**Product**
An autonomous robot that grinds freshly cast concrete walls flat before plastering or painting.

**Who needs it**
Finishing contractors in housing blocks, who grind by hand from scaffolds, in dust. We sell through equipment dealers, who also repair it, so wear parts must be trade items and change with ordinary tools.

**Work**
- Walls from 100 to 2,800 mm above the floor, in rooms 3,000 mm high; hand tools finish the rest
- A strip at least 700 mm wide from each parking place
- Push on the wall adjustable up to 150 N
- 5 h on a charge, cutting about 40% of the time, at a mean 1.7 kW
- 48 V supply

**Getting about**
- Passes doorways 900 mm wide and 2,100 mm high
- At most 1,100 mm long when travelling, for site lifts and their lobbies
- At most 600 kg
- At least 0.4 m/s; climbs ramps of 8°
- Grinds on floors sloping up to 2°

**Dust and people**
- Class M dust filtering; at least 20 litres of dust between emptyings
- Emptied by the site vacuum, through its 76 mm coupling
- Others work nearby: the head must stop before anyone reaches it, with distances by ISO 13855
- Concrete dust, damp and knocks, 5 to 40 °C

**Business**
- 120 a year
- Works cost at most €40,000; tooling at most €20,000 in all

**Our shop**
A medium-sized machine builder with machining, sheet metal, welding and electrical assembly. Regular suppliers do castings, forgings, mouldings, extrusions, gears, springs, rubber, circuit boards and surface treatment.

---

**What the wall and the doorway ask**

I plan on a 280 mm disc, so its centre must travel from 240 to 2,660 mm. A push of 150 N at 2.66 m tips the robot back with 399 N m. Its 5,886 N of weight balances that if the centre of mass lies 68 mm ahead of the rear wheels. On an 8° ramp, 600 kg needs 819 N, plus about 118 N of rolling resistance.

**A mast that fits under a lintel**

One mast with 2,420 mm of stroke, a 200 mm slider and two 40 mm buffers would be 2,700 mm long. The doorway is 2,100 high. So a second mast rides on the first. Both are 1,690 mm long with 1,410 mm of stroke, and the disc covers 80 to 3,180 mm.

The first mast is bolted to a welded steel tower, 150 x 100 x 5. Under the full push at 2.66 m this tower bends by about 0.5 mm at the disc, and the moving mast by another 1.5.

**Getting the beam down past the robot's own front**

A cross slide carries the head. Without it, the robot would have to shift and check its surroundings for every 280 mm strip. The slide moves 522 mm, so one stop covers 802 mm.

Its beam is 820 mm wide over its covers and cannot pass down through cabinet and deck. A mast fixed far enough forward would add at least 192 mm to a length of 974, which breaks the 1,100 limit. So tower and masts stand on a table that feeds 260 mm toward the wall. With the feed out, the beam's rear cover passes 68 mm ahead of the skirt's safety edge. With it in, the masts stand beside the cabinet.

**Pressing without gouging**

At full height, tower and mast together give way by 1 mm for some 75 N. If the feed pressed the disc rigidly, a 1 mm step would add half the full push there, and far more lower down, where the structure is stiffer. Instead the head floats 25 mm on two 20 mm shafts, against a spring of 9.7 N/mm. It starts at 15 N and reaches 150 N after 14 mm. The spring stands on a load cell, and the feed follows to hold the force.

A gimbal lets the disc tilt 4° each way to lie flat. The spindle gives 7 N m at 3,000 rpm. At the segments' mean radius of 118 mm that is 59 N of cutting force, 0.4 of the full push.

**One drive for four axes**

Lift, carriage, cross slide and feed share a 25 x 10 ball screw, a 20:36 belt and a 60 mm servo folded back beside the screw. This keeps the dealers' stock small and serves the cost aim.

The lift raises an estimated 90 kg, which needs 883 N x 10 mm / 2π = 1.4 N m at the screw. The 1.9 N m servo gives 3.4 N m there. A belt could break, so each mast's screw has its own 3.2 N m brake at the lower end.

With the carriage at its top, the push acts 1,287 mm above the lift's slider. That is 193 N m over blocks 116 mm apart on two rails, or 832 N a block from that alone, small for a 20 mm rail.

**Moving sideways along a wall**

Two driven wheels and castors would make the robot back out and turn for each new strip. Four steered wheels turn 95° each way, and it simply moves along.

- **Drive:** the ramp asks 23 N m of each wheel. A gearmotor of 17.5 N m and a 2:1 belt give 35, rated at 34.
- **Steering:** if all of a wheel's friction acted at the edge of its 60 mm tyre, turning on the spot would take 1,472 N x 0.8 x 0.03 m = 35 N m. The steering gives 80.
- **Ride:** there is no suspension. On rough floors two wheels may carry everything, and the axles are sized for that. Even at the tyre's edge, 2,943 N bends the 20 mm shoulder with 60 N m, or 76 MPa. A notch factor of 2.5 makes that 190, and C45 bears some 250 in reversed bending.

**Energy low down, dust up the left side**

A 51.2 V, 170 Ah lithium iron phosphate pack holds 8.7 kWh. It weighs 76 kg, so it lies between the rear wheels, under the deck.

Dust leaves the shroud through a 42 mm stretch hose. It is clamped at both ends, at a saddle on the moving mast and at the beam, so each span takes up its own stroke and nothing slides. Over 27 litres lie under the filter. Thirty-six 10 mm holes in the shroud's back have three times the port's area, so suction pulls the disc on with only some 15 N. A brush closes the 12 mm between rim and wall.

Three energy chains carry the cables: table to moving mast, moving mast to carriage, and along the beam.

**Made without dear tools**

At 120 a year and €20,000 of tooling, moulds and press tools are out.

- **Covers, cabinets and bin:** DC01 sheet, laser-cut, bent and welded, with clinch nuts where it is too thin to tap. Louvres are formed on the turret press.
- **Chassis, table and tower:** S235 plate and tube. Welding pulls them out of true, so the seats for deck, rail blocks and mast are milled afterwards.
- **Masts and beam:** 6063 extrusions. The masts use 406 m a year, which justifies a die. Rail seats are machined after extrusion, with a shoulder for the master rail.
- **Sliders, fork legs and gear cases:** milled 6061.
- **Shroud:** spun 5052, which needs only a mandrel.
- **Axles:** turned C45. **Steering pinions:** hobbed and case-hardened 16MnCr5.

Motors, gearboxes, slewing rings, rails, screws, bearings, belts, chains, battery, drives, scanners, blower, filter and disc are bought.

**Keeping people out of the sweep**

With a stop of 0.9 s and a scan plane about 455 mm high, ISO 13855 gives 1,600 x 0.9 + 1,018 = 2,458 mm. The scanners' tolerance adds 100. Two 4 m safety scanners at opposite corners must watch 2.6 m.

With the feed out, mast and beam shadow a pocket between skirt and wall. Grinding therefore starts only straight after a clear check with the feed in, and a field guards each open side of the pocket.

**Building and repairing it**

The chassis is welded first and gets its wheel modules. The deck follows with the feed drive, then table and tower, skirts and battery. The body weldment is lowered onto spacers. Masts, beam and head are built on the bench and bolted on in turn. The two upright chains, bin, hose and cables come last.

A steering motor comes out sideways with skirt and band removed and the deck in place. The disc is held by four screws on its front.

**Check against the brief**

Not yet in the model that follows: the front feet, a larger battery pack, and the scanner fields worked out below, for which its notes still give 2.5 m, 0.7 m and 40 mm. They hold up its release.

- **Wall height:** met, 80 to 3,180 mm. With the disc's edge at 2,800 the mast's cap stands at 2,842; the hose's loop above it is to be tested under a 3,000 ceiling.
- **Strip:** met, 802 mm.
- **Push:** the spring covers 150 N; control is to be tested. The load cell doesn't see the suction's 15 N, so very light pushes are uncertain, and 150 at the cell would be 165 on the wall. Control must take off a measured value.
- **Running time:** 8.7 kWh / 1.7 kW = 5.1 h, to be tested. Five hours take 98% of a new pack, so an aged or cold one falls short; a larger pack must be worked out. Cutting without a break takes about 3.5 kW and ends within 2.5 h.
- **48 V:** met, by a pack of 51.2 V nominal.
- **Doorway:** met by all rigid parts, about 821 wide and 1,935 high stowed. The hose's loop is to be tested. With 40 mm on each side, the scanners' field for doors would be 821 + 80 = 901 mm wide and not pass in 900. So it leaves the sides to the safety edges on the straight way through, but covers them on sideways moves, when the beam's bare ends lead. Some 39 mm then lie between field and jamb; whether the scanners let that pass is to be tested.
- **Length:** met, 974 mm. But the field for creeping reaches 410 - 222 = 188 mm past the disc and 180 behind, and would stop the robot short in a lift 1,100 deep. So it backs in at 0.02 m/s, where 16 mm to stop and 100 of tolerance take 116 behind, and 974 + 116 = 1,090 mm. Whether the scanners let the 10 mm to spare pass is to be tested. Their tolerance exceeds this and the door's 39, so if they trip, a hold-to-run key must replace the field there.
- **Mass:** estimated at 564 kg before feet, cables and dust, to be weighed. Feet, cables and the larger pack's added weight must stay within the 36 kg left, which is still to be added up. A full bin could use up the margin, so it is emptied before a lift.
- **Speed:** met, 0.5 m/s.
- **Ramp:** met on torque. Stowed, it should tip only at about 16°, to be tested.
- **Sloping floor:** missed until the front feet are designed. With mast up and feed out it would tip forward at under 8°, so an inclinometer forbids that pose beyond 3°. This is the price of a short robot. Two feet must come down inside the skirt, ahead of the front axles, before the feed runs out; their reach and their share of the 600 kg are to be worked out.
- **Dust:** volume and 76 mm outlet met. The filter is class M; the whole machine's emission is to be tested.
- **People:** a field of 2.5 m would exceed the calculated distance by only 42 mm, without the scanners' own tolerance. That is commonly 100 mm, and 2,458 + 100 = 2,558, so the field reaches 2.6 m; this and the stopping time are to be tested. The 42 mm to spare cover only 0.026 s more of stopping, so the measured time must set the final size, for which the scanners' 4 m leave room. Beam and head have no safety edge and rely on the scanners. Someone could crawl in under their plane, which the standard wants assessed above 300 mm; this is open. The disc stands 222 mm ahead of the skirt's edge, so the fields for driving reach past it by the stopping distance and the tolerance. At 0.5 m/s that takes 222 + 400 + 100 = 722 mm, and the field for travel reaches 0.8 m. At 0.1 m/s, through doors and up to the wall, the robot stops within a fifth of those 400 mm. That takes 222 + 80 + 100 = 402 mm, and the field reaches 410, where 40 would end short of the disc. The wall stands up to 222 + 260 - 14 = 468 mm ahead, which leaves 58 mm to park in; this is to be tested. Behind, and at the sides on sideways moves, the field reaches 80 + 100 = 180 mm. In a room's corner this leaves the last 176 mm of the wall's width at the right, or 202 at the left, to hand tools.
- **Dust, damp, knocks and temperature:** sealed bearings, wipers, covers and bellows serve this; to be tested.
- **Dealer repair:** served by bought wear parts and screwed modules; to be tried in a workshop.
- **Cost and tooling:** not costed; suppliers' prices, shop hours and dies have to be summed before release. The shared axis drive, bent sheet and few tools serve them.

design.py (build123d, millimetres) builds the pieces and their assembly, and ends with product, the parts list, where each made piece names the folder of its shop programs. Its other words: bodies: what moves as one, the first standing still; joins: how the copies of a body hold; joints: a tree, each at 0 in the pose drawn; stops: copies that meet at the end of a range; couples: gears, screws, belts and cables; rolls: how it runs on the floor; springs: their two ends; cables: drawn only; order: each copy with the way it comes from, and how far; show: about six seconds of the product at work; along: threaded on before the wire is fixed; slings: cloth or cord fast to two bodies; yearly: how many are made in a year; spec: the ratings, loads, sizes and flows of such a product; drives: what moves each axis; tools: tool points with their payload. Part 1 of 7:

FILE: design.py
"""Interior wall grinding robot: four steered wheels, a sliding two-stage mast, a cross slide and a floating disc head."""

import math
from collections import defaultdict
from typing import NamedTuple

from build123d import *


# ---------------------------------------------------------------- stock and standards
T15, T19, T3, T5, T6, T8, T10, T13, T16 = 1.52, 1.9, 3.04, 4.76, 6.35, 7.94, 9.53, 12.7, 15.88  # sheet and plate gauges
PITCH = {3: 0.5, 4: 0.7, 5: 0.8, 6: 1, 8: 1.25}
CLEARANCE = {3: 3.4, 4: 4.5, 5: 5.5, 6: 6.6, 8: 9}
CAP_HEAD = {3: 5.5, 4: 7, 5: 8.5, 6: 10, 8: 13}
BUTTON_HEAD = {3: 5.7, 4: 7.6, 5: 9.5, 6: 10.5}
SUNK_HEAD = 2.24  # times the thread's diameter
SET_SCREW = (4, 6)
CLINCH = {3: (4.2, 6.3, 1.5), 4: (5.4, 7.9, 2)}  # self-clinching nuts: hole, body, height
SLOT_PLAY = 2  # each way, for tensioning a belt
STANDARD = {"Cap": "ISO4762", "Button": "ISO7380", "Countersunk": "ISO10642"}
LEAD_IN, PRESS, KEY_PLAY, KEYWAY_R, TUBE_WALL = 0.5, 0.02, 0.3, 0.5, 2
X, Y, Z = Vector(1, 0, 0), Vector(0, 1, 0), Vector(0, 0, 1)
SIDES = (1, -1)
CUT = Mode.SUBTRACT

# ---------------------------------------------------------------- wheel module (origin on the floor, +x to the gear case)
TRACK_X, AXLE_YS = 272, (-250, 180)
TYRE_D, TYRE_W, TREAD_COUNT, HUB_D = 200, 60, 24, 150
AXLE_Z = TYRE_D / 2
HUB_WEB, HUB_DISH_D, HUB_BORE = 36, 126, 25
AXLE_BEARING = (20, 42, 12, 27)  # 6004: bore, outside, width, inner ring
AXLE_JOURNAL, AXLE_SEAT = AXLE_BEARING[0] + PRESS / 2, AXLE_BEARING[1] - PRESS  # k5 and N7
AXLE_END_D, SPACER_RING_BORE = 19, 20.5
FORK_GAP, BEARING_X, CASE_FLOOR_X, CASE_X, LEG_X = 33, 35, 49, 75, 51
CASE_W, CASE_WALL, LEG_W, LEG_R, FORK_TOP = 150, 12, 120, 42, 276
WHEEL_BELT_SPAN, WHEEL_TEETH, WHEEL_PITCH, WHEEL_BELT_W = 137.6, (20, 40), 8, 20  # belt 520-8M
WHEEL_PULLEY_X, KEY_HOLE = 50, 5.5
DRIVE_Z = AXLE_Z + WHEEL_BELT_SPAN
DRIVE_PILOT, DRIVE_SHAFT, DRIVE_TOP, BRAKE_PLUG_X, BRAKE_PLUG_D = 40, 16, 455, -18, 10
GEAR_MODULE, RING_TEETH, PINION_TEETH, BACKLASH = 2, 84, 18, 0.15
RING_BORE, RING_RACE, RING_H, RING_STEP, RING_CIRCLES = 86, 122, 20, 3, (104, 144)
RING_Z = FORK_TOP + T10
STEER_SPAN = GEAR_MODULE * (RING_TEETH + PINION_TEETH) / 2
PINION_W, PINION_DROP, STEER_FLANGE, STEER_H = 18, 31, 86, 145
PILOT_H, STEER_SLOT_W, STEER_SLOT_ANGLES = 3, 16, (25, -10)  # a steering motor leaves its shelf sideways, between the posts and past the skirt's hangers
STEER_RANGE, STEER_STOP_R, STEER_STOP_D, STEER_STOP_H = 95, 100, 20, 31  # the fork plate meets a steel post at that radius before the leads wind tight

# ---------------------------------------------------------------- chassis, band and skirts
SKIRT_X, SKIRT_REAR, SKIRT_FRONT, SKIRT_R, SKIRT_LOW, SKIRT_TOP = 400, -400, 330, 45, 160, 392
SKIRT_START, SKIRT_END, EAR_X, EAR_LOW, ARCH_X = 170, 135, 214, 78, 262
CUP_Z, CUP_BORE, CUP_D, CUP_REAR_X, CUP_YS = 220, 22, 26, 212, (-140, 115)
EDGE_H, EDGE_T, EDGE_LEAD_X = 19, 10, 218
BAND_X, BAND_REAR, BAND_FRONT, BAND_CORNER, BAND_SCREW_ZS = 360, -360, 290, 95, (414, 458)
DECK_Z, NOTCH_X, NOTCH_Y, DECK_CORNER = 478, 132, 68, 30
DECK_UNDER = DECK_Z - T8
SHELF_UNDER = RING_Z + RING_H + RING_STEP
SHELF_Z = SHELF_UNDER + T10
WALL_X, WALL_LOW, WALL_REAR, BULKHEAD_Y = 161, 70, -389, 50
HANGER_INSET, HANGER_W = 18.5, 28
POST_W, POST_YS, POST_X = 40, (-215, -22, 165), 185
FIXTURE_HOLE, WALL_FIXTURE = 7, ((-335, 420), (-172, 420), (48, 420), (230, 420))  # the milling fixture's screws pass there
TOW_HOLE, TOW_AT = 26, (245, 255)  # for a shackle, to tow and lash it
BAR_Z, BAR_H, BAR_D, BAR_WALL = 384, 20, 35, 3
COVER_X, COVER_LOW, COVER_LATCH_X = 167.5, 68, 111
COVER_FLANGE, COVER_SINK, SILL_REAR = 17.5, 3, -397  # the cover's flanges hook over the ends of the floor's sill
BATTERY_X, BATTERY_FRONT, BATTERY_TOP = 150, 40, 375
DOCK_X, DOCK_W, DOCK_REAR, DOCK_ZS = 100, 70, -5, (320, 360)
CORNER_SCANNERS = ((367, -358), (-367, 288))
LEDGE_CORNER, LEAD_HOLE, SCANNER_LEAD_X = 85, 16, -46
SPACER_D, SPACER_BORE, SPACER_H = 16, 7, 31
DECK_PORTS = ((255, 15), (-95, -280))  # cable ways through the deck
DECK_PORT_D = 56

# ---------------------------------------------------------------- linear axes (module frame: x across, y out from its back, z along)
class Guide(NamedTuple):
    size: int
    height: float
    screw: int
    block_w: float
    block_l: float
    block_top: float
    holes: tuple
    thread: float
    sink: float


class Module(NamedTuple):
    width: float
    length: float
    guide: Guide
    rail_x: float
    slider: float
    block_z: float
    riser: tuple
    top: float
    mount: tuple
    buffer_x: float
    motor: tuple
    back: float
    reach: float


GUIDE_20 = Guide(20, 17.5, 5, 44, 77, 30, (32, 36), 6, 8.5)  # HGR20 rail and HGH20CA block
GUIDE_15 = Guide(15, 15, 4, 34, 61, 28, (26, 26), 5, 5.3)  # HGR15 rail and HGH15CA block
RAIL_PITCH, TIP_ROOM = 60, 0.7
RAIL_SHOULDER = 3  # high and wide: the milled datum that the master rail is pressed against
PROFILE_D, PROFILE_FLOOR, PROFILE_WALL, SLIDER_FACE, PLATE_D, SEAT_RELIEF = 60, 8, 12, 58, 64, 1
SCREW_Y, SCREW_D, SCREW_LEAD, JOURNAL_D, SCREW_END_D, SHAFT_D = 34, 25, 10, 17, 12, 14
NUT_D, NUT_L, NUT_FLANGE, NUT_FLATS, NUT_FLANGE_T, NUT_CIRCLE = 40, 65, 62, 48, 12, 51  # three turns of balls, DIN 69051 flange
PINION_BORE, BRAKE_BORE = SHAFT_D + 0.02, SCREW_END_D + 0.02  # slid onto their keyed shafts with retaining compound
SCREW_WAY, SCREW_WAY_TOP = 30, SCREW_Y + SCREW_D / 2 + 2  # under the slider
BRACKET_T, BRACKET_X, BRACKET_SCREW_X, BUFFER_Y = 14, 45, 38, 47  # the foot's buffers give 10 before the nut's screws touch
SCREW_BEARING = (17, 40, 12, 24.4)  # 7203 and 6203
SCREW_SEAT = SCREW_BEARING[1] - PRESS  # N7
BLOCK_W, BLOCK_D, BLOCK_H, SHOULDER_D, CLAMP_GAP = 60, 50, 32, 33, 0.2
SERVO_SIDE, SERVO_PILOT, SERVO_CIRCLE, LIFT_SERVO_L, FEED_SERVO_L, SLIDE_SERVO_L = 60, 50, 70, 185, 155, 120
AXIS_TEETH, AXIS_PITCH, AXIS_BELT_W, PULLEY_Z = (20, 36), 5, 15, 13
LONG_SPAN, SHORT_SPAN = 189.6, 91.6  # belts 520-5M and 325-5M
BUFFER_D, BUFFER_L, FEED_BUFFER_L, FLOAT_BUFFER_L = 16, 40, 55, 20
CAP_H, BOX_X, BOX_H = 42, (138, 272), 260
BOX_DRAIN_D, BOX_DRAIN_AT = 20, (165, 24)
BRAKE_D, BRAKE_H, BRAKE_HUB_D, BRAKE_HUB_H = 72, 20, 26, 16
LEAD_SLOT_W, LEAD_SLOT_D = 4.4, 5  # along the masts' sides; the brake's lead is pressed into one
ROW_PITCH, ROW_Z, CABLE_COVER, CABLE_WAY = 5.3, 1610, (54, 7), (28, 5.4)  # the carriage servo's leads cross behind the moving mast side by side; height and depth of their cover, and of the way under it
TRUNKING, TRUNKING_Z = (30, 8, 750), 1770  # they rise in it to the motor box
MAST = Module(244, 1690, GUIDE_20, 70, 200, 58, (92, 108), 79, (8, 88), 70, (LONG_SPAN, SCREW_Y), 0, 224)
BEAM = Module(150, 762, GUIDE_15, 42, 160, 48, (49, 61), 71, (5, 72), 54, (0, SCREW_Y - SHORT_SPAN), -92, 77)
FIXED_MAST_Y, FIXED_MAST_Z, MOVING_MAST_Z, LIFT_SLIDER_Z, HEAD_Z, BEAM_END_X = 74, 203, 1105, 1368, 1955, 394
MOVING_MAST_Y = FIXED_MAST_Y + MAST.top
CARRIAGE_Y = MOVING_MAST_Y + MAST.top
BEAM_Y = CARRIAGE_Y + T10
CARRIAGE_X, CARRIAGE_H = 225, 100
TROUGH_X, TROUGH_TOP, TROUGH_D, TROUGH_LIP, TROUGH_TAB_X, TROUGH_PORT_X = 410, 174, 45, 62, 330, -365

FEED_FOOT_Y, FEED_L, FEED_STROKE, FEED_BUFFER_X, FEED_BRACKET_T = 50, 390, 260, 41, 20
BELLOWS_X, BELLOWS_TOP, BELLOWS_FOLD, BELLOWS_TAB = 59, 88, 8, 1.5
FEED_PLATE_XS, FEED_PLATE_TOP, FEED_CAP_H = (-54, 144), PLATE_D + 4, 37
FEED_RAIL_X, FEED_RAIL_L, FEED_RAIL_END, FEED_BLOCK_YS, BED_W, BED_H = 150, 520, 288, (-190, -15), 30, 35
TABLE_X, TABLE_UNDER = 175, DECK_Z + BED_H + GUIDE_20.block_top
TABLE_Z, TABLE_REAR = TABLE_UNDER + T13, FEED_FOOT_Y - FEED_BUFFER_L - FEED_STROKE
TABLE_SEAT_X, TABLE_FIXTURE = 60, ((48, -220), (48, -60), (-48, -60), (-48, -220))  # the blocks' milled seats begin there
TABLE_TONGUE_X, TABLE_SHOULDER = 66, TABLE_REAR + 40  # on its metal stop, the table is still 11 short of the servo's plugs
FEED_SWITCH_W, FEED_SWITCH_GAP = 40, 5
FEED_SWITCH_H = TABLE_UNDER - FEED_SWITCH_GAP - DECK_Z
TOWER_W, TOWER_D, TOWER_WALL, TOWER_X, TOWER_TOP = 150, 100, 5, 25, 1840
TOWER_FRONT = FIXED_MAST_Y - T10
TOWER_REAR = TOWER_FRONT - TOWER_D
INCLINOMETER_X, INCLINOMETER_W, INCLINOMETER_H = 70, 48, 32
PAD_ZS, PAD_H, GUSSET_L, GUSSET_H = (640, 1230, 1806), 60, 105, 260

# ---------------------------------------------------------------- energy chains and their brackets
CHAIN_T, CHAIN_PITCH, CHAIN_BAND, LINK_SEAM, TONGUE_T, TONGUE_H = 35, 47, 6, 1, 3, 40
MAST_CHAIN_X, MAST_CHAIN_YS, MAST_CHAIN_BEND = (-141, -53), (-122, 32), 2128
HEAD_CHAIN_X, HEAD_CHAIN_YS, HEAD_CHAIN_BEND = (-229, -164), (4, 183), 2318
CROSS_CHAIN_X, CROSS_CHAIN_YS, CROSS_CHAIN_BEND, CROSS_CHAIN_T, CROSS_CHAIN_PITCH = (-60, -2), (-161, -85), 210, 19, 20  # it lies in the trough, with y down and z along the beam
CROSS_CHAIN_BAND, CROSS_BAY, SEPARATOR_T = 3, 16.7, 1.5  # two bays for the spindle's cores, and the rest for the sensors' leads
DRIVER_XS, DRIVER_LOW, DRIVER_TOP = (20, 60), 45, 151  # the bracket by which the head plate draws that chain
CHAIN_PLATE_Y, CHAIN_PLATE_Z, CHAIN_POST_Y, CHAIN_POST_Z = 18, 1660, -108, 1320
ARM_X = -MAST.width / 2 - SPACER_H
ARM_SCREW_YS, ARM_FRONT = (MOVING_MAST_Y + 14, MOVING_MAST_Y + 48), MOVING_MAST_Y + 58
HOSE_ARM_Y, HOSE_ARM_Z, HOSE_ARM_H, HOSE_ARM_END, HOSE_X, CLIP_Y, HOSE_D, SPIGOT_D = -20, 2530, 76, -246, -278, -2, 42, 38
HOSE_BEND, HOSE_SWEEP, HOSE_SWING, HOSE_PORT_X, HOSE_PORT_Z = 58, 82, 12, -305, BEAM.width / 2 + 50
SADDLE_WALL, CLIP_W, CLIP_L, CLIP_DEPTH = 3, 12, 44, 12
CUFF_D, CUFF_L, CLAMP_W, CLAMP_T, SPIGOT_UP, SPIGOT_DOWN = 48, 60, 9, 0.7, 40, 120

# ---------------------------------------------------------------- head (origin on the cross slider's face, y to the wall)
HEAD_Y = BEAM_Y + BEAM.top
GUARD_X, GUARD_LOW, GUARD_TOP, GUARD_L, HEAD_PLATE_TOP = 150, -140, -80, 175, 90
HEAD_PLATE_T, HEAD_WAY, SOCKET_DEPTH = 19.05, 160, 14  # the plate is milled down to T10 between the guide shafts' sockets
FLOAT_TRAVEL, CELL_H, CELL_BUTTON_D, CELL_BUTTON_H, SEAT_DEPTH = 25, 16, 16, 3, 5
SEAT_FLANGE_T, SEAT_H, BUFFER_STUD, FLOAT_STUD = 2, 6, 8, 15  # spring and buffer stand on one seat, which touches only the load cell's button
CELL_TOP = T10 + CELL_H + CELL_BUTTON_H
FLOAT_SPRING_Y = CELL_TOP + SEAT_FLANGE_T
FLOAT_Y = CELL_TOP + SEAT_H + FLOAT_BUFFER_L + FLOAT_TRAVEL - SEAT_DEPTH
FLOAT_FACE = FLOAT_Y + T10
GUIDES, GUIDE_D, BUSHING = ((105, -62), (-105, -62)), 20, (32, 80, 54, 8, 43)  # LMF20LUU: body, length, flange, its thickness, circle
GUIDE_START, GUIDE_END, SOCKET_D = HEAD_PLATE_T - SOCKET_DEPTH, FLOAT_Y - BUSHING[3] + BUSHING[1], GUIDE_D - PRESS  # N7
PIVOT_Y, PIVOT_D, BUSH_D, BUSH_GAP, PIVOT_L, PIVOT_THREAD, END_PLAY = 182, 10, 14, 6, 20, 13, 0.3
CRADLE_HALF, CRADLE_REAR, CRADLE_BORE, GIMBAL_HALF, GIMBAL_T, GIMBAL_FLAT = 79, 160, 134, 98, 19.05, 12
GIMBAL_ARM_H, TILT = 48, 4
SPINDLE_D, SPINDLE_L, SPINDLE_FACE, SPINDLE_PILOT, SPINDLE_CIRCLE, SPINDLE_SHAFT = 130, 102, 195.5, 95, 115, 24  # IEC B14 face
SHROUD_Y, SHROUD_D, SHROUD_H, SHROUD_R, SHROUD_HOLE, PORT, PORT_L = 205.5, 300, 32, 6, 56, (-45, 114), 75
AIR_HOLE, AIR_CIRCLES, AIR_COUNT, AIR_STEP = 10, (224, 260), 6, 9  # make-up air, in three groups between the springs
FLANGE_YS, FLANGE_D, FLANGE_HUB, DISC_BORE, DISC_CIRCLE = (200, 227, 235, 239), 110, 44, 40, 80
WASHER_D, WASHER_Y = 32, FLANGE_YS[2]  # it lies sunk in the flange, behind the segments' roots
DISC_D, DISC_T, SEGMENT_H = 280, 7, 7.5  # its edge comes within 80 of the floor
DISC_FACE = FLANGE_YS[2] + DISC_T + SEGMENT_H  # the shroud's rim stays 12 off the wall, and 4.5 when the segments are used up
BRUSH_BACK, BRUSH_T, BRISTLE_L, BRUSH_FLARE = 8, 4, 25, 5
SPRING_AT, SPRING_SEAT_Y, SPRING_POST_D, SPRING_PIN_D = 93, 160, 18, 11
CENTRING_SPRING, FLOAT_SPRING = (16, 1.8, 11, 60), (32, 3, 3.5, 50.5)  # outside, wire, active coils, free length
RANGE_FINDER_AT = (133, 148)

# ---------------------------------------------------------------- body
BODY_X, BODY_REAR, BODY_R, PLINTH_LOW = 395, -395, 40, 484
FLOOR_UNDER = DECK_Z + SPACER_H
FLOOR_Z = FLOOR_UNDER + T3
DUST_X, DUST_FRONT, BIN_Z, BIN_FLOOR_Z, LID_LOW, LID_TOP, LID_PLAY = -197, 45, 750, 778, 1354, 1402, 2.5
CHAIN_NOOK = (-240, -24)  # the head chain sinks into this corner when the mast is stowed
DUST_MID, FRONT_MID = (DUST_X - BODY_X) / 2, (CHAIN_NOOK[0] - BODY_X) / 2
BLOWER_SEAM_Z, VENT_W, VENT_ROWS = 638, 10, ((680, 42), (589, 42), (533, 24))
VENT_XS, VENT_YS = [-330 + 28 * k for k in range(5)], [17 - 30 * k for k in range(9)]
LATCH_X, LATCH_Y, HANDLE_Z, INLET_Y = -264, -125, 965, -110
SHAKER_AT, VACUUM_SENSOR_AT, FILTER_PLEATS, FILTER_DISH = (-320, -199), (-296, -315), 90, 17
OUTLET_D, OUTLET_L, OUTLET_Z = 76, 25, 825  # the dust is drawn off here, so that the bin is lifted empty
BLOWER_Y, BLOWER_D, BLOWER_FLANGE, PIPE_D, FILTER_D, FILTER_BORE, FILTER_H = -215, 145, 180, 50, 145, 101, 260
GASKET_T, SQUEEZE, LID_GASKET_T, LID_SQUEEZE = 6, 1.8, 10, 3.2
BIN_TOP = LID_TOP - T19 - LID_GASKET_T + LID_SQUEEZE
PIPE_TOP = BIN_TOP - FILTER_H
BAFFLE_Y, BAFFLE_ZS, GUIDE_TAB, GUIDE_PLAY = -138, (850, 1300), 20, 1
CABINET_X, CABINET_FRONT, CABINET_TOP, JAMB_Y, DOOR_GAP, DOOR_FLANGE, JAMB_D = 186, 260, 1381, -258, 3, 15, 36
CENTRE_X, CENTRE_FRONT, CENTRE_TOP, TABLE_GATE = -180, -150, 1233, 575
REBATE_W, REBATE_DEPTH, REBATE_END, SEAL_T = 10, 18.5, 25, 5  # the doors shut on a foam seal, and squeeze it by 30%
CENTRE_PORTS = (DECK_PORTS[1], (92, -264))  # for the wheels' cables and the feed servo's
SCREEN_AT, SCREEN, RECESS_AT, RECESS = (14, 1220), (210, 160), (6, 830), (163, 93, 45)
SIDE_LOCKS, REAR_LOCK, LOCK_PLATE = ((-189, 1240), (-189, 623)), (112, 858), (36, -50, 83)
CAM_L, CAM_W, CAM_T, CAM_DEPTH, CAM_SHAFT = 80, 16, 6, 21, 10
SIDE_HINGE_ZS, REAR_HINGE_ZS = (640, 1250), (810, 1150)
HINGE_PIN, HINGE_HALF, KNUCKLE_D, KNUCKLE_HALF, DOOR_SWING = (-10.5, -7.5), 22, 10, 8, 105  # the pin lies so far from the wall and behind the face
PANEL_W, PANEL_H, PANEL_R, LOUVRE, LOUVRE_ZS, GRIP, GRIP_Z = 132, 216, 3, (100, 20, 7), (75, 43, 11, -21), (88, 31, 18), -84
CABINET_PANELS, DOOR_PANEL, BLANK_AT, BLANK = ((274, 1266), (274, 637)), (-4, 1076), (-14, 912), (108, 88)
FAN_SIDE, FAN_T, FAN_HOLES, FAN_Z, FAN_GUARD_T, FAN_STUD = 92, 25, 82.5, 27, 3, (4, 38)
BUTTON_HOLE, ROOF_STOP = 22.3, (350, -320)  # IEC 60947-5 panel hole
SWITCH_AT, DOOR_STOP_AT, COLLAR_D, COLLAR_H, COLLAR_T = (-38, 0), (35, 0), 60, 16, 1.5
STOP_DEPTH, SWITCH_D, SWITCH_DEPTH, SWITCH_FLANGE = 48, 50, 55, 64
HOOD_X, HOOD_REAR, HOOD_FRONT, HOOD_UNDER, HOOD_POST_D = 90, -388, -158, 1531, 25
HOOD_POSTS, SCANNER_Y, LAMP_TOP = [(s * 77, y) for s in SIDES for y in (-242, -172)], -322, 1800
ROOF_PORT, ROOF_PORT_D, LAMP_PORT = (0, -205), 28, (0, SCANNER_Y + 75)
STANDOFF_H, BOARD, BOARD_R, BOARD_HOLES = 10, (120, 80, 1.6), 3, (110, 70)
BACKPLATE, BACKPLATE_AT = (490, 720), (0, 1000)
DRIVE_PLATE, DRIVE_PLATE_AT = (320, 560), (3, 915)
WALL_PORTS, WALL_PORT_D = ((-320, 640), (-320, 1150), (200, 600)), 50


class Case(NamedTuple):
    """A cased unit on a backplate, and its places across and up."""

    width: float
    height: float
    depth: float
    fins: int
    plugs: int
    places: list


UNITS = {
    "Axis drive": Case(45, 150, 105, 9, 4, [(-195 + 58 * k, 40) for k in range(4)]),
    "Spindle drive": Case(85, 190, 125, 11, 3, [(55, 40)]),
    "Converter": Case(110, 160, 50, 3, 2, [(163, 40)]),
    "Computer": Case(170, 130, 62, 4, 3, [(-130, 265)]),
    "Router": Case(80, 100, 30, 0, 2, [(20, 265)]),
    "Main fuse": Case(40, 100, 42, 0, 2, [(40, -270)]),
    "Contactor": Case(66, 70, 75, 0, 2, [(125, -270)]),
    "Precharge resistor": Case(30, 70, 18, 0, 2, [(195, -270)]),
    "Precharge relay": Case(30, 54, 30, 0, 3, [(190, -140)]),
    "Braking resistor": Case(40, 80, 22, 0, 2, [(75, -140)]),
    "Fuse block": Case(50, 130, 32, 0, 6, [(-40, -270)]),
    "Bus bar": Case(34, 130, 32, 0, 6, [(-100, -270)]),
    "Control fuse": Case(22, 60, 30, 0, 2, [(130, -150)]),
    "Safety controller": Case(80, 110, 48, 0, 4, [(-175, -270)]),
}
WHEEL_DRIVE = Case(110, 170, 58, 4, 5, [(s * 75, v) for v in (-130, 130) for s in SIDES])
BOARD_SOCKETS = {"24 V": (-44, -30), "RS-485": (37, -30), "LAMP": (-24, -30), "FANS": (-5, -30), "BLOWER": (14, -30), "FORCE": (28, 30), "RIGHT": (6, 30), "LEFT": (-16, 30)}  # of pin 1
BOARD_AT, DIN_RAIL_AT, DIN_RAIL_L, DUCT = (150, 265), (-120, -125), 220, 138  # the wiring runs at DUCT ahead of the backplate
DIN_UNITS = {"Safety relay": (45, 99, 112, -75), "Load cell amplifier": (23, 99, 100, -25), "Relay module": (17.5, 90, 70, -4.3), "Terminal strip": (80, 60, 48, 45)}  # width, height, depth, place


# ================================================================ sketches and features that many pieces share
def spot(axis, at, u, v):
    """The point (u, v) of the plane square to an axis: y, z for X; x, z for Y; x, y for Z."""
    return Vector(at, u, v) if axis == X else Vector(u, at, v) if axis == Y else Vector(u, v, at)


def outline(axis, at, corners):
    """A sketch that faces along the axis, through corners (u, v) or (u, v, radius)."""
    points = [spot(axis, at, *c[:2]) for c in corners]
    ends, edges = [], []
    for k, (p, corner) in enumerate(zip(points, corners)):
        radius = corner[2] if len(corner) > 2 else 0
        back, ahead = (points[k - 1] - p).normalized(), (points[(k + 1) % len(points)] - p).normalized()
        half = math.acos(max(-1, min(1, back.dot(ahead)))) / 2
        run = radius / math.tan(half) if radius else 0
        crown = p + (back + ahead).normalized() * (radius / math.sin(half) - radius) if radius else None
        ends.append((p + back * run, crown, p + ahead * run))
    for k, (start, crown, end) in enumerate(ends):
        if (start - ends[k - 1][2]).length > 1e-6:
            edges.append(Edge.make_line(ends[k - 1][2], start))
        if crown is not None:
            edges.append(Edge.make_three_point_arc(start, crown, end))
    face = Face(Wire(edges))
    return face if face.normal_at().dot(axis) > 0 else -face


def frame(u0, u1, v0, v1, radius=0):
    return [(u0, v0, radius), (u1, v0, radius), (u1, v1, radius), (u0, v1, radius)]


def window(u, v, width, height, radius=0):
    return frame(u - width / 2, u + width / 2, v - height / 2, v + height / 2, radius)


def mirrored(half):
    """An outline that is symmetric about u = 0, from its right half."""
    return [*half, *((-c[0], *c[1:]) for c in reversed(half))]


def folded(axis, at, path, t):
    """The section of bent sheet that lies to the left of the path; a corner's third number is its inside radius."""
    ways = [Vector(b[0] - a[0], b[1] - a[1]).normalized() for a, b in zip(path, path[1:])]
    near, far = [], []
    for k, corner in enumerate(path):
        a, b = ways[max(k - 1, 0)], ways[min(k, len(ways) - 1)]
        shift = Z.cross(a + b) * (t / (1 + a.dot(b)))
        turn, inside = a.cross(b).Z, corner[2] if len(corner) > 2 else t
        radii = (0, 0) if abs(turn) < 1e-9 else (inside + t, inside) if turn > 0 else (inside, inside + t)
        near.append((corner[0], corner[1], radii[0]))
        far.append((corner[0] + shift.X, corner[1] + shift.Y, radii[1]))
    return outline(axis, at, near + far[::-1])


def block(x0, x1, y0, y1, z0, z1, mode=Mode.ADD):
    with Locations(((x0 + x1) / 2, (y0 + y1) / 2, (z0 + z1) / 2)):
        Box(abs(x1 - x0), abs(y1 - y0), abs(z1 - z0), mode=mode)


def rounds(axis, start, end, d, centres=((0, 0),), mode=Mode.ADD):
    """Round bosses or holes along an axis."""
    with Locations(*(Plane(spot(axis, (start + end) / 2, *c), z_dir=axis) for c in centres)):
        Cylinder(d / 2, abs(end - start), mode=mode)


def lathe(section, axis=Z, mode=Mode.ADD):
    """Revolves a section of (radius, place along the axis)."""
    if axis == X:
        revolve(outline(Z, 0, [(c[1], c[0], *c[2:]) for c in section]), Axis.X, mode=mode)
    else:
        revolve(outline(Z if axis == Y else Y, 0, section), Axis.Y if axis == Y else Axis.Z, mode=mode)


def circle_of(d, count, first=0, about=(0, 0)):
    turns = [math.radians(first + 360 * k / count) for k in range(count)]
    return [(about[0] + d / 2 * math.cos(a), about[1] + d / 2 * math.sin(a)) for a in turns]


def grid(us, vs):
    return [(u, v) for u in us for v in vs]


def both(size, middle=0):
    return (middle + size, middle - size)


def tray(x0, x1, y0, y1, depth, t, flanges="+x -x +y -y"):
    """A pan on z = 0 with its flanges bent up; the corners stay open by the bend's radius."""
    has = lambda side: side in flanges
    relief = 2 * t + 0.5
    inset = lambda side: relief * has(side)
    across = [(x0, depth)] * has("-x") + [(x0, 0), (x1, 0)] + [(x1, depth)] * has("+x")
    along = [(y0, depth)] * has("-y") + [(y0, 0), (y1, 0)] + [(y1, depth)] * has("+y")
    extrude(folded(Y, y0 + inset("-y"), across, t), y1 - inset("+y") - y0 - inset("-y"))
    extrude(folded(X, x0 + inset("-x"), along, t), x1 - inset("+x") - x0 - inset("-x"))


def keyway(shaft):
    """DIN 6885: width, and how far the key's top lies from the axis."""
    width, proud = (4, 1.5) if shaft <= 12 else (5, 2) if shaft <= 17 else (6, 2.5) if shaft <= 22 else (8, 3)
    return width, shaft / 2 + proud


def keyed_bore(shaft, start, end):
    width, top = keyway(shaft)
    rounds(Z, start, end, shaft, mode=CUT)
    block(0, top + KEY_PLAY, -width / 2, width / 2, start, end, CUT)


def shaft_key(shaft, start, end):
    width, top = keyway(shaft)
    extrude(outline(X, 0, frame(-width / 2, width / 2, start, end, width / 2)), top)


def gear_sketch(teeth, backlash):
    """Involute teeth of 20 degrees, the first on +x."""
    pitch, alpha = GEAR_MODULE * teeth / 2, math.radians(20)
    base, tip, root = pitch * math.cos(alpha), pitch + GEAR_MODULE, pitch - 1.25 * GEAR_MODULE
    involute = lambda a: math.tan(a) - a
    half = lambda r: (math.pi * GEAR_MODULE / 2 - backlash) / (2 * pitch) + involute(alpha) - involute(math.acos(min(1, base / r)))
    polar = lambda r, a: Vector(r * math.cos(a), r * math.sin(a))
    foot, edges = max(base, root), []
    for k in range(teeth):
        a, step = 2 * math.pi * k / teeth, 2 * math.pi / teeth
        for side in SIDES:
            edges.append(Edge.make_three_point_arc(*(polar(r, a + side * half(r)) for r in (foot, (foot + tip) / 2, tip))))
            if foot > root:
                edges.append(Edge.make_line(polar(root, a + side * half(foot)), polar(foot, a + side * half(foot))))
        edges.append(Edge.make_three_point_arc(polar(tip, a - half(tip)), polar(tip, a), polar(tip, a + half(tip))))
        edges.append(Edge.make_three_point_arc(polar(root, a + half(foot)), polar(root, a + step / 2), polar(root, a + step - half(foot))))
    face = Face(Wire(edges))
    return face if face.normal_at().Z > 0 else -face


# ================================================================ screws: each row is named once, and drills both pieces that it joins
class Screws(NamedTuple):
    kind: str
    d: int
    length: int
    grip: float  # from under the head to the tapped piece
    places: list
    sink: float = 0  # depth of the counterbore

    def on(self, *frames):
        return self._replace(places=[f * p for f in frames for p in self.places])

    def seen_from(self, place):
        return self.on(place.inverse())

    def only(self, *numbers):
        return self._replace(places=[self.places[k] for k in numbers])


def screws(kind, d, length, grip, way, at, centres, sink=0):
    """A row whose heads bear on the plane at that place, and whose shanks point along the way."""
    axis = Vector(abs(way.X), abs(way.Y), abs(way.Z))
    return Screws(kind, d, length, grip, [Plane(spot(axis, at, *c), z_dir=-way).location for c in centres], sink)


def drill(section, places):
    tool = Solid.revolve(outline(Y, 0, section), 360, Axis.Z)
    add([tool.moved(p) for p in places], mode=CUT)


def cleared(*rows):
    """Clearance holes, with their countersinks or counterbores."""
    for row in rows:
        r = CLEARANCE[row.d] / 2
        if row.kind == "Countersunk":
            rim = SUNK_HEAD * row.d / 2
            mouth = [(r, r - rim), (rim, 0), (0, 0)]
        elif row.sink:
            rim = (CAP_HEAD[row.d] + 1) / 2
            mouth = [(r, 0), (rim, 0), (rim, row.sink), (0, row.sink)]
        else:
            mouth = [(r, 0), (0, 0)]
        drill([(0, -row.grip), (r, -row.grip), *mouth], row.places)


def slotted(row, way):
    """Clearance slots along the way, in which a motor slides to tension its belt."""
    for place in row.places:
        slot(place, way, CLEARANCE[row.d], row.grip)


def slot(place, way, width, depth):
    face = Plane(place.position, x_dir=way, z_dir=Plane(place).z_dir).location
    extrude(outline(Z, 0, window(0, 0, width + 2 * SLOT_PLAY, width, width / 2)).moved(face), -depth, mode=CUT)


def nut_holes(*rows, sheet=T19):
    """For self-clinching nuts, where a sheet is too thin to be tapped."""
    for row in rows:
        r = CLINCH[row.d][0] / 2
        drill([(0, -row.grip), (r, -row.grip), (r, -row.grip - sheet), (0, -row.grip - sheet)], row.places)


def thread_end(row, through):
    return row.grip + through if through else math.ceil(row.length - row.grip + 1.5 * PITCH[row.d]) + row.grip


def tapped(*rows, through=0):
    """Tapped holes: through that thickness, or blind with the tap drill's point."""
    for row in rows:
        r, core, end = row.d / 2, (row.d - PITCH[row.d]) / 2, thread_end(row, through)
        floor = end + 3 * PITCH[row.d]
        point = [(0, -end)] if through else [(core, -end), (core, -floor), (0, -floor - 0.6 * core)]
        drill([(0, -row.grip), (r, -row.grip), (r, -end), *point], row.places)


def threads(*rows, through=0):
    """The tapped holes of a bought unit."""
    ends = lambda row, p, depth: list((p * Pos(0, 0, -depth)).position)
    return [{"male": False, "d": row.d, "pitch": PITCH[row.d], "from": ends(row, p, row.grip), "to": ends(row, p, thread_end(row, through))} for row in rows for p in row.places]


def facing(origin, out, up=Z):
    """A frame on a wall: z out of the wall, y up it."""
    return Plane(origin, x_dir=up.cross(out), z_dir=out).location


ALONG_X, ALONG_Y, FLIP = Rot(0, 90, 0), Rot(-90, 0, 0), Rot(0, 180, 0)  # they turn z into x, y and -z


class Pulley(NamedTuple):
    """An HTD pulley with a keyway on +x, and a set screw at that angle from it. Only the small one of a pair has flanges, so that the belt slides onto the large one."""

    teeth: int
    pitch: int
    belt_w: int
    shaft: float
    angle: float
    flanged: bool

    def radial(self, radius):
        return Rot(0, 0, self.angle) * Pos(radius, 0, self.belt_w / 2 + 2) * ALONG_X

    def thread(self):
        """The set screw's hole, and the wall that it goes through."""
        d = pulley_d(self.teeth, self.pitch)
        return Screws("Cap", *SET_SCREW, 0, [self.radial(d / 2)]), (d - self.shaft) / 2 + 0.4


PULLEYS = {
    "Drive pulley": Pulley(WHEEL_TEETH[0], WHEEL_PITCH, WHEEL_BELT_W, DRIVE_SHAFT, 180, True),
    "Wheel pulley": Pulley(WHEEL_TEETH[1], WHEEL_PITCH, WHEEL_BELT_W, AXLE_END_D, 45, False),
    "Motor pulley": Pulley(AXIS_TEETH[0], AXIS_PITCH, AXIS_BELT_W, SHAFT_D, 135, True),
    "Screw pulley": Pulley(AXIS_TEETH[1], AXIS_PITCH, AXIS_BELT_W, SCREW_END_D, 135, False),
}

# ---------------------------------------------------------------- wheel modules
AXLE_AT, DRIVE_AT = Pos(0, 0, AXLE_Z) * ALONG_X, Pos(0, 0, DRIVE_Z) * ALONG_X
WHEEL_PULLEYS = {"Wheel pulley": AXLE_AT * Pos(0, 0, WHEEL_PULLEY_X), "Drive pulley": DRIVE_AT * Pos(0, 0, WHEEL_PULLEY_X)}
WHEELS = {f"{end} {hand}": Pos(s * TRACK_X, y) * Rot(0, 0, 90 - 90 * s) for end, y in zip(("rear", "front"), AXLE_YS) for hand, s in (("right", 1), ("left", -1))}
STEER_MOTORS = {f"{end} {hand}": Pos(s * TRACK_X, y + way * STEER_SPAN, SHELF_Z) * Rot(0, 0, 90 * way + 180 / PINION_TEETH) for end, y, way in zip(("rear", "front"), AXLE_YS, SIDES) for hand, s in (("right", 1), ("left", -1))}
STEER_CASES = {name: Pos(place.position) for name, place in STEER_MOTORS.items()}
DRIVE_SCREWS = screws("Button", 5, 25, CASE_FLOOR_X - FORK_GAP, -X, CASE_FLOOR_X, circle_of(SERVO_CIRCLE, 4, 45, (0, DRIVE_Z)))
CASE_SCREWS = screws("Countersunk", 6, 25, T10, -Z, RING_Z, grid([(FORK_GAP + CASE_X) / 2], (-65, -48, 48, 65)))
LEG_SCREWS = screws("Countersunk", 6, 25, T10, -Z, RING_Z, grid([-(FORK_GAP + LEG_X) / 2], (-50, -33, 33, 50)))
CASE_COVER_SCREWS = screws("Countersunk", 3, 10, T3, -X, CASE_X + T3, [(0, AXLE_Z - CASE_W / 2 + 6), *grid(both(CASE_W / 2 - 6), (AXLE_Z + 20, 240))])
RING_SCREWS = screws("Cap", 5, 20, RING_H - 8, -Z, RING_Z + RING_H - 8, circle_of(RING_CIRCLES[1], 6), 8)
SHELF_SCREWS = screws("Cap", 6, 20, T10, -Z, SHELF_Z, circle_of(RING_CIRCLES[0], 6))
STEER_STOP_SCREW = screws("Cap", 8, 25, T10, -Z, SHELF_Z, [(-STEER_STOP_R, 0)])
STEER_SCREWS = screws("Cap", 6, 16, 8, -Z, 8, grid(both(36), both(36)))

# ---------------------------------------------------------------- chassis
BAND_IN, BAND_REAR_IN, BAND_FRONT_IN = BAND_X - T19, BAND_REAR + T19, BAND_FRONT - T19
POSTS = [*(facing((s * BAND_IN, y, 0), s * X) for s in SIDES for y in POST_YS), *(facing((s * POST_X, y, 0), way) for y, way in ((BAND_REAR_IN, -Y), (BAND_FRONT_IN, Y)) for s in SIDES)]
POST_BAND_SCREWS = screws("Button", 4, 12, T19, -Z, T19, grid([0], BAND_SCREW_ZS))
POST_DECK_SCREWS = screws("Countersunk", 5, 20, T8, -Y, DECK_Z, grid(both(11), [-T13 / 2 - 1]))
WALL_DECK_SCREWS = screws("Countersunk", 5, 20, T8, -Z, DECK_Z, grid([WALL_X - T10 / 2], (-330, -182, -2, 178)))
WALLS = [Pos(), Pos(T10 - 2 * WALL_X, 0, 0)]
TIE_SCREWS = screws("Button", 4, 8, T19, Y, BAND_REAR, grid([0], BAND_SCREW_ZS))
SKIRT_MOUNTS = {s: [facing((s * CUP_REAR_X, SKIRT_REAR, CUP_Z), -Y), *(facing((s * SKIRT_X, y, CUP_Z), s * X) for y in CUP_YS)] for s in SIDES}
CUP_SCREW = screws("Cap", 6, 12, 3, -Z, 3 - HANGER_INSET, [(0, 0)])
SCANNER_MOUNTS = [Pos(x, y, SKIRT_TOP) * Rot(0, 0, turn) for (x, y), turn in zip(CORNER_SCANNERS, (-45, 135))]
SCANNER_SCREWS = screws("Cap", 4, 10, T3, Z, -T3, [(-8, 15), (-8, -15)])
BATTERY_SCREWS = screws("Cap", 5, 16, 3, Y, WALL_REAR - 3, grid([WALL_X - T10 / 2], (130, 290)))
DOCK_SCREWS = screws("Cap", 6, 16, T6, -Y, BULKHEAD_Y + T6, grid(both(22, DOCK_X), [sum(DOCK_ZS) / 2]))
PLINTH_FEET = {1: grid((225, 335), (-235, 225)), -1: grid((-260, -335), (-325, 5))}
PLINTH_SCREWS = {s: screws("Cap", 6, 45, T3 + SPACER_H, -Z, FLOOR_Z, PLINTH_FEET[s]) for s in SIDES}

# ---------------------------------------------------------------- linear axes
FEED_AT = Pos(0, FEED_FOOT_Y, DECK_Z) * Rot(90, 0, 0)
FIXED_MAST_AT, MOVING_MAST_AT = Pos(0, FIXED_MAST_Y, FIXED_MAST_Z), Pos(0, MOVING_MAST_Y, MOVING_MAST_Z)
BEAM_AT = Pos(BEAM_END_X, BEAM_Y, HEAD_Z) * Rot(0, -90, 0)
CARRIAGE_AT, HEAD_AT = Pos(0, CARRIAGE_Y, HEAD_Z), Pos(0, HEAD_Y, HEAD_Z)
FEED_MOTOR = (SHORT_SPAN, SCREW_Y)
FEED_NUT_AT = FEED_AT * Pos(0, 0, FEED_BUFFER_L + FEED_STROKE)
FEED_RAILS = [FEED_AT * Pos(s * FEED_RAIL_X, BED_H, FEED_FOOT_Y - FEED_RAIL_END) for s in SIDES]
FEED_BLOCKS = [FEED_AT * Pos(s * FEED_RAIL_X, BED_H, FEED_FOOT_Y - y) for s in SIDES for y in FEED_BLOCK_YS]
SERVO_SCREWS = screws("Button", 5, 16, T10, -Z, T10, circle_of(SERVO_CIRCLE, 4, 45))
BLOCK_SCREWS = screws("Countersunk", 5, 20, T10, -Z, T10, grid(both(23.5), both(18, SCREW_Y)))
NUT_SCREWS = screws("Button", 6, 25, NUT_FLANGE_T, Z, -NUT_FLANGE_T, circle_of(NUT_CIRCLE, 4, 45, (0, SCREW_Y)))
BRACKET_SCREWS = screws("Cap", 6, 30, BRACKET_T, Z, 0, grid(both(BRACKET_SCREW_X), [BUFFER_Y]))
FEED_NUT_FLIP = Pos(0, 0, FEED_BRACKET_T) * FLIP
TABLE_NUT_SCREWS = screws("Cap", 6, 35, FEED_BRACKET_T, -Z, FEED_BRACKET_T, grid((-BRACKET_SCREW_X, 0, BRACKET_SCREW_X), [TABLE_UNDER - DECK_Z + T13 / 2]))
FEED_FOOT_SCREWS = screws("Cap", 6, 20, T8, Y, -T8, grid(both(35), [-T16 / 2]))
FEED_PLATE_SCREWS = screws("Cap", 5, 20, T8, Y, -T8, grid((-42, 44, 134), [T10 / 2]))
FEED_CAP_SCREWS = screws("Button", 3, 8, T15, -Y, FEED_PLATE_TOP + T15, grid((-40, 55), [T10 / 2]))
FEED_SWITCH_AT = Pos(DECK_PORTS[1][0], TABLE_SHOULDER + FEED_SWITCH_W / 2, DECK_Z)
FEED_SWITCH_SCREWS = screws("Cap", 4, 12, 5, -Z, 5, grid(both(12), [FEED_SWITCH_W / 2 + 9]))
FEED_BRACKET_TOP = TABLE_Z - DECK_Z + 2
BELLOWS_FRONT_SCREWS = screws("Button", 3, 8, BELLOWS_TAB, -Y, FEED_BRACKET_TOP + BELLOWS_TAB, grid(both(12), [FEED_BRACKET_T / 2]))
BELLOWS_REAR_SCREWS = screws("Button", 3, 10, BELLOWS_TAB + T15, -Y, FEED_PLATE_TOP + T15 + BELLOWS_TAB, grid(both(12), [T10 / 2]))
PAD_SCREWS = screws("Cap", 6, 20, T10, Y, -T10, grid(both((MAST.width - PROFILE_WALL) / 2), both(18)))
PADS = [Pos(0, FIXED_MAST_Y, z) for z in PAD_ZS]
INCLINOMETER_AT = Pos(INCLINOMETER_X, TOWER_FRONT - TOWER_D / 2, TOWER_TOP + T5)
INCLINOMETER_SCREWS = screws("Cap", 4, 8, 3, -Z, 3, grid([0], both(INCLINOMETER_W / 2 + 8)))
BOX_SCREWS = screws("Button", 4, 10, T15, Y, -T15, grid([(MAST.width - PROFILE_WALL) / 2], (-22, -130, -238)))
BRAKE_AT = Pos(0, SCREW_Y, -T16)
BRAKE_SCREWS = screws("Cap", 4, 16, 8, Z, -8, grid(both(26), both(15)), BRAKE_H - 8)
CABLE_COVER_AT = Pos(0, 0, ROW_Z - MOVING_MAST_Z)
CABLE_COVER_SCREWS = screws("Countersunk", 4, 16, CABLE_COVER[1], Y, -CABLE_COVER[1], grid(both((MAST.width - PROFILE_WALL) / 2), both((CABLE_COVER[0] + CABLE_WAY[0]) / 4)))
BEAM_SCREWS = screws("Countersunk", 6, 20, T10, Y, 0, grid((-140, -40, 40, 140), both((BEAM.width - PROFILE_WALL) / 2)))
TROUGH_SCREWS = screws("Button", 4, 10, T15, Y, T10 - T15, grid((*both(15, TROUGH_TAB_X), *both(15, -TROUGH_TAB_X)), [(BEAM.width - PROFILE_WALL) / 2]))


def rail_length(module):
    return (module.length - 40) // RAIL_PITCH * RAIL_PITCH + 30


def rail_places(module):
    return [Pos(s * module.rail_x, PROFILE_FLOOR, (module.length - rail_length(module)) / 2) for s in SIDES]


def rail_screws(guide, length, under=0, step=RAIL_PITCH):
    count, seat = int((length - 20) // RAIL_PITCH), guide.height - guide.sink
    stations = [(length - count * RAIL_PITCH) / 2 + k * RAIL_PITCH for k in range(count + 1)]
    used = sorted({*stations[:: step // RAIL_PITCH], stations[-1]})
    return screws("Cap", guide.screw, 50 if under else 16, seat + under, -Y, seat, grid([0], used), guide.sink)


def used_rail_screws(module):
    """The light load needs every second hole only."""
    return rail_screws(module.guide, rail_length(module), step=2 * RAIL_PITCH)


def block_places(module):
    return [Pos(s * module.rail_x, PROFILE_FLOOR, z) for s in SIDES for z in both(module.block_z)]


def block_screws(guide, length=20, top=0):
    """They stop short of the floor of the block's blind holes; with a top, their heads are sunk from that height."""
    grip = length - guide.thread + TIP_ROOM
    return screws("Cap", guide.screw, length, grip, -Y, guide.block_top + grip, grid(both(guide.holes[0] / 2), both(guide.holes[1] / 2)), top and top - guide.block_top - grip)


def slider_screws(module):
    return block_screws(module.guide, top=module.top - PROFILE_FLOOR).on(*block_places(module))


def mount_screws(module, grip, kind="Cap"):
    """They hold what rides on a slider; the frame lies on the slider's face."""
    d, along = module.mount
    return screws(kind, d, 25 if d == 8 else 20, grip, -Y, grip, grid(both(sum(module.riser) / 2), both(along)))


def end_screws(module, way, at, grip):
    return screws("Countersunk", 6, 30 if grip > T10 else 25, grip, way, at, grid(both((module.width - PROFILE_WALL) / 2), (14, 46)))


def strip_screws(module, z):
    return screws("Countersunk", 3, 10, T3, -Y, PROFILE_D + T3, grid(both(module.riser[0] - 12), [z]))


def cap_screws(module):
    """In the motor plate's frame: through the rim of the belt cap."""
    if module is MAST:
        return [screws("Button", 3, 8, T15, Y, -T15, grid((-95, 40, 140), [T10 / 2]))]
    return [screws("Button", 3, 8, T15, -X, module.reach + T15, grid((-60, 30), [T10 / 2]))]


def buffer_studs(x, y, way, at):
    return screws("Cap", 6, 9, 0, way, at, grid(both(x), [y]))


TABLE_SCREWS = block_screws(GUIDE_20, 18)
FEED_RAIL_SCREWS = rail_screws(GUIDE_20, FEED_RAIL_L, BED_H)
MAST_MOUNT_AT = Pos(0, 0, LIFT_SLIDER_Z - MOVING_MAST_Z)

# ---------------------------------------------------------------- chain and hose brackets
ARM_SCREWS = screws("Countersunk", 6, 45, T5 + SPACER_H, X, ARM_X - T5, grid(ARM_SCREW_YS, [0]))  # the head chain passes over them
ARMS = [Pos(0, 0, CHAIN_PLATE_Z), Pos(0, 0, HOSE_ARM_Z)]
SADDLE_SCREWS = screws("Cap", 4, 8, 3, X, HOSE_ARM_END - 3, grid([CLIP_Y], both(31)))
CLIP_AT = Pos(HOSE_PORT_X, BEAM_Y + CLIP_DEPTH, HEAD_Z + HOSE_PORT_Z)
CLIP_SCREWS = screws("Button", 4, 10, T15, -Z, TROUGH_TOP - HOSE_PORT_Z, grid(both(12), [0]))


def tongue_screws(xs, y, z, under=0):
    return screws("Cap", 6, 40 if under else 10, TONGUE_T + under, Y, y - TONGUE_T - under, grid(both((xs[1] - xs[0]) / 2 - 14, sum(xs) / 2), [z]))


POST_CHAIN_SCREWS = tongue_screws(MAST_CHAIN_X, CHAIN_POST_Y, CHAIN_POST_Z)
MAST_CHAIN_SCREWS = tongue_screws(MAST_CHAIN_X, CHAIN_PLATE_Y, CHAIN_PLATE_Z)
HEAD_CHAIN_SCREWS = tongue_screws(HEAD_CHAIN_X, CHAIN_PLATE_Y, CHAIN_PLATE_Z)
CARRIAGE_CHAIN_SCREWS = tongue_screws(HEAD_CHAIN_X, CARRIAGE_Y, HEAD_Z - 30, SPACER_H)
CARRIAGE_SCREWS = mount_screws(MAST, T10, "Countersunk")  # the cross chain passes over them
CROSS_CHAIN_AT = Plane((0, BEAM_Y, HEAD_Z), x_dir=-Y, z_dir=X).location
DRIVER_CHAIN_SCREWS, BEAM_CHAIN_SCREWS = (screws("Countersunk", 4, length, TONGUE_T, Y, -seat - TONGUE_T, grid(both(12, sum(CROSS_CHAIN_X) / 2), [at]))
                                          for length, seat, at in ((8, DRIVER_TOP, sum(DRIVER_XS) / 2 - 2), (10, BEAM.width / 2, 0)))

# ---------------------------------------------------------------- head
HEAD_SCREWS = mount_screws(BEAM, T10).on(Rot(0, -90, 0))
GUIDE_SCREWS = screws("Countersunk", 8, 16, GUIDE_START, Y, 0, GUIDES)
GUIDE_STOP_SCREWS = screws("Cap", 8, 20, T3, -Y, GUIDE_END + T3, GUIDES)
CELL_SCREWS = screws("Countersunk", 4, 16, T10, Y, 0, circle_of(38, 3, 90))
FLOAT_BUFFER = screws("Cap", 6, FLOAT_STUD, SEAT_H, -Y, CELL_TOP + SEAT_H, [(0, 0)])
DRIVER_SCREWS = screws("Button", 4, 12, T5, -Y, T10 + T5, grid(both(11, sum(DRIVER_XS) / 2), [DRIVER_LOW + 12]))
GUARD_SCREWS = [screws("Button", 4, 10, T19, Z, GUARD_LOW, grid((-100, 0, 100), [T10 / 2])), *(screws("Button", 4, 10, T19, -s * X, s * GUARD_X, [(T10 / 2, GUARD_TOP - 15)]) for s in SIDES)]
BUSHING_SCREWS = screws("Cap", 5, 16, BUSHING[3], Y, FLOAT_Y - BUSHING[3], circle_of(BUSHING[4], 4))
GIMBAL_ARM_X = GIMBAL_HALF + BUSH_GAP
GIMBAL_ARM_SCREWS = screws("Cap", 5, 20, T10, Y, FLOAT_Y, grid([GIMBAL_ARM_X + T10 / 2], (-14, 14)))
SPRING_POSTS = grid(both(SPRING_AT), both(SPRING_AT))
SPRING_POST_SCREWS = screws("Cap", 6, 20, T10, Y, FLOAT_Y, SPRING_POSTS)
SPINDLE_SCREWS = screws("Cap", 8, 25, SHROUD_Y + T3 - SPINDLE_FACE, -Y, SHROUD_Y + T3, circle_of(SPINDLE_CIRCLE, 4, 45))
SHAFT_SCREW = screws("Countersunk", 8, 25, T6 + 1, -Y, WASHER_Y + T6, [(0, 0)])
DISC_SCREWS = screws("Countersunk", 8, 16, DISC_T, -Y, FLANGE_YS[2] + DISC_T, circle_of(DISC_CIRCLE, 4, 45))
RANGE_FINDERS = [Pos(x, RANGE_FINDER_AT[1], GUARD_LOW + T19) for x in both(RANGE_FINDER_AT[0])]
RANGE_FINDER_SCREWS = screws("Button", 3, 8, T19, Z, -T19, [(0, -14), (0, 14)])
YAW_PIVOTS = [facing((0, PIVOT_Y, s * CRADLE_HALF), s * Z, Y) for s in SIDES]
PITCH_PIVOTS = [facing((s * GIMBAL_HALF, PIVOT_Y, 0), s * X) for s in SIDES]
PIVOT_THREADS = screws("Cap", 8, PIVOT_THREAD, 0, -Z, 0, [(0, 0)])

# ---------------------------------------------------------------- body
LID_OUT = T19 + LID_PLAY
DUST_FACES = [((LATCH_X, BODY_REAR), -Y), ((-BODY_X, LATCH_Y), -X), ((FRONT_MID, DUST_FRONT), Y)]
BIN_LATCHES = [facing((*p, BIN_Z), out) for p, out in DUST_FACES]
LID_KEEPERS = [facing((*p, LID_LOW - 3), out, -Z) for p, out in DUST_FACES]
LID_LATCHES = [place * Pos(0, 0, LID_OUT) for place in LID_KEEPERS]
COVER_LATCHES = [facing((x, SKIRT_REAR, BAR_Z - 10), -Y) for x in both(COVER_LATCH_X)]
LATCH_SCREWS = screws("Button", 3, 5, 1.5, -Z, 1.5, grid(both(10.5), [-28]))
KEEPER_SCREWS = screws("Button", 3, 5, 1.5, -Z, 1.5, grid(both(12.5), [20]))
HANDLES = [facing((DUST_MID, BODY_REAR, HANDLE_Z), -Y), facing((FRONT_MID, DUST_FRONT, HANDLE_Z), Y)]
HANDLE_SCREWS = screws("Button", 4, 6, 2, -Z, 2, [*grid(both(47), [10]), *grid(both(25), [-17])])
BIN_KEY_Y = BODY_REAR + DUST_FRONT - CHAIN_NOOK[1] + T19 / 2  # a bin that is turned round lands on this guide with its nook
BIN_GUIDES = [facing((*p, BIN_Z), out) for p, out in (((-320, BODY_REAR), -Y), ((-BODY_X, -60), -X), ((-365, DUST_FRONT), Y), ((DUST_X, -100), X), ((-BODY_X, BIN_KEY_Y), -X))]
OUTLET_AT = facing((FRONT_MID, DUST_FRONT, OUTLET_Z), Y)
BLOWER_SCREWS = screws("Cap", 4, 10, 4, -Z, BIN_Z + 4, circle_of(BLOWER_FLANGE - 14, 4, 45, (DUST_MID, BLOWER_Y)))
SIDE_DOOR_YS, SIDE_DOOR_ZS = (JAMB_Y + DOOR_GAP, CABINET_FRONT - T19 - DOOR_GAP), (FLOOR_Z + DOOR_GAP, CABINET_TOP - T19 - DOOR_GAP)
REAR_DOOR_XS, REAR_DOOR_ZS = (CENTRE_X + T19 + DOOR_GAP, CABINET_X - DOOR_GAP), (FLOOR_Z + DOOR_GAP, CENTRE_TOP - T3 - DOOR_GAP)
SIDE_DOOR_AT = Plane((BODY_X, 0, 0), x_dir=Y, z_dir=X).location  # x along the door, y up, z out
REAR_DOOR_AT = facing((0, BODY_REAR, 0), -Y)
SIDE_HINGES = [facing((BODY_X, CABINET_FRONT - T19, z), X) for z in SIDE_HINGE_ZS]
REAR_HINGES = [facing((CENTRE_X + T19, BODY_REAR, z), -Y, -Z) for z in REAR_HINGE_ZS]
HINGE_SCREWS = screws("Button", 4, 8, T19, -X, T19, grid(both(14), [-38]))
LOCKS = [*(SIDE_DOOR_AT * Pos(*at) for at in SIDE_LOCKS), REAR_DOOR_AT * Pos(*REAR_LOCK)]
LOCK_SCREWS = screws("Button", 3, 6, 2, -Z, 2, [(0, -38), *grid(both(13.5), [62])])
SCREEN_SCREWS = screws("Button", 3, 6, T19, Z, -T19, grid(both(SCREEN[0] / 2 - 5), both(SCREEN[1] / 2 - 20)))
RECESS_FLOOR = SIDE_DOOR_AT * Pos(*RECESS_AT, -RECESS[2])
SWITCH_SCREWS = screws("Button", 3, 8, 4, -Z, 4, grid(both(SWITCH_FLANGE / 2 - 7), both(SWITCH_FLANGE / 2 - 7)))
PANELS = [REAR_DOOR_AT * Pos(*at) for at in (*CABINET_PANELS, DOOR_PANEL)]
PANEL_SCREWS = screws("Button", 3, 6, T15, -Z, T15, grid(both(PANEL_W / 2 - 8), both(PANEL_H / 2 - 9)))
FAN_STUDS = grid(both(FAN_HOLES / 2), both(FAN_HOLES / 2, FAN_Z))
BLANK_SCREWS = screws("Button", 3, 6, T15, -Z, T15, grid(both(BLANK[0] / 2 - 9), both(BLANK[1] / 2 - 9)))
HOOD_POST_SCREWS = screws("Cap", 8, 20, T3, Z, CENTRE_TOP - T3, HOOD_POSTS)
HOOD_SCREWS = screws("Countersunk", 6, 20, T10, -Z, HOOD_UNDER + T10, HOOD_POSTS)
NAVIGATION_SCREWS = screws("Countersunk", 5, 16, T10, -Z, HOOD_UNDER + T10, circle_of(96, 4, 45, (0, SCANNER_Y)))
LAMP_SCREWS = screws("Cap", 4, 12, 4, -Z, HOOD_UNDER + T10 + 4, circle_of(60, 2, 90, (0, SCANNER_Y)))
BACKPLATE_FACE = facing((CABINET_X + STANDOFF_H + T3, *BACKPLATE_AT), X)
DRIVE_PLATE_FACE = facing((DRIVE_PLATE_AT[0], CENTRE_FRONT - STANDOFF_H - T3, DRIVE_PLATE_AT[1]), -Y)
BOARD_SCREWS = screws("Cap", 3, 6, BOARD[2], -Z, BOARD[2], grid(both(BOARD_HOLES[0] / 2), both(BOARD_HOLES[1] / 2)))
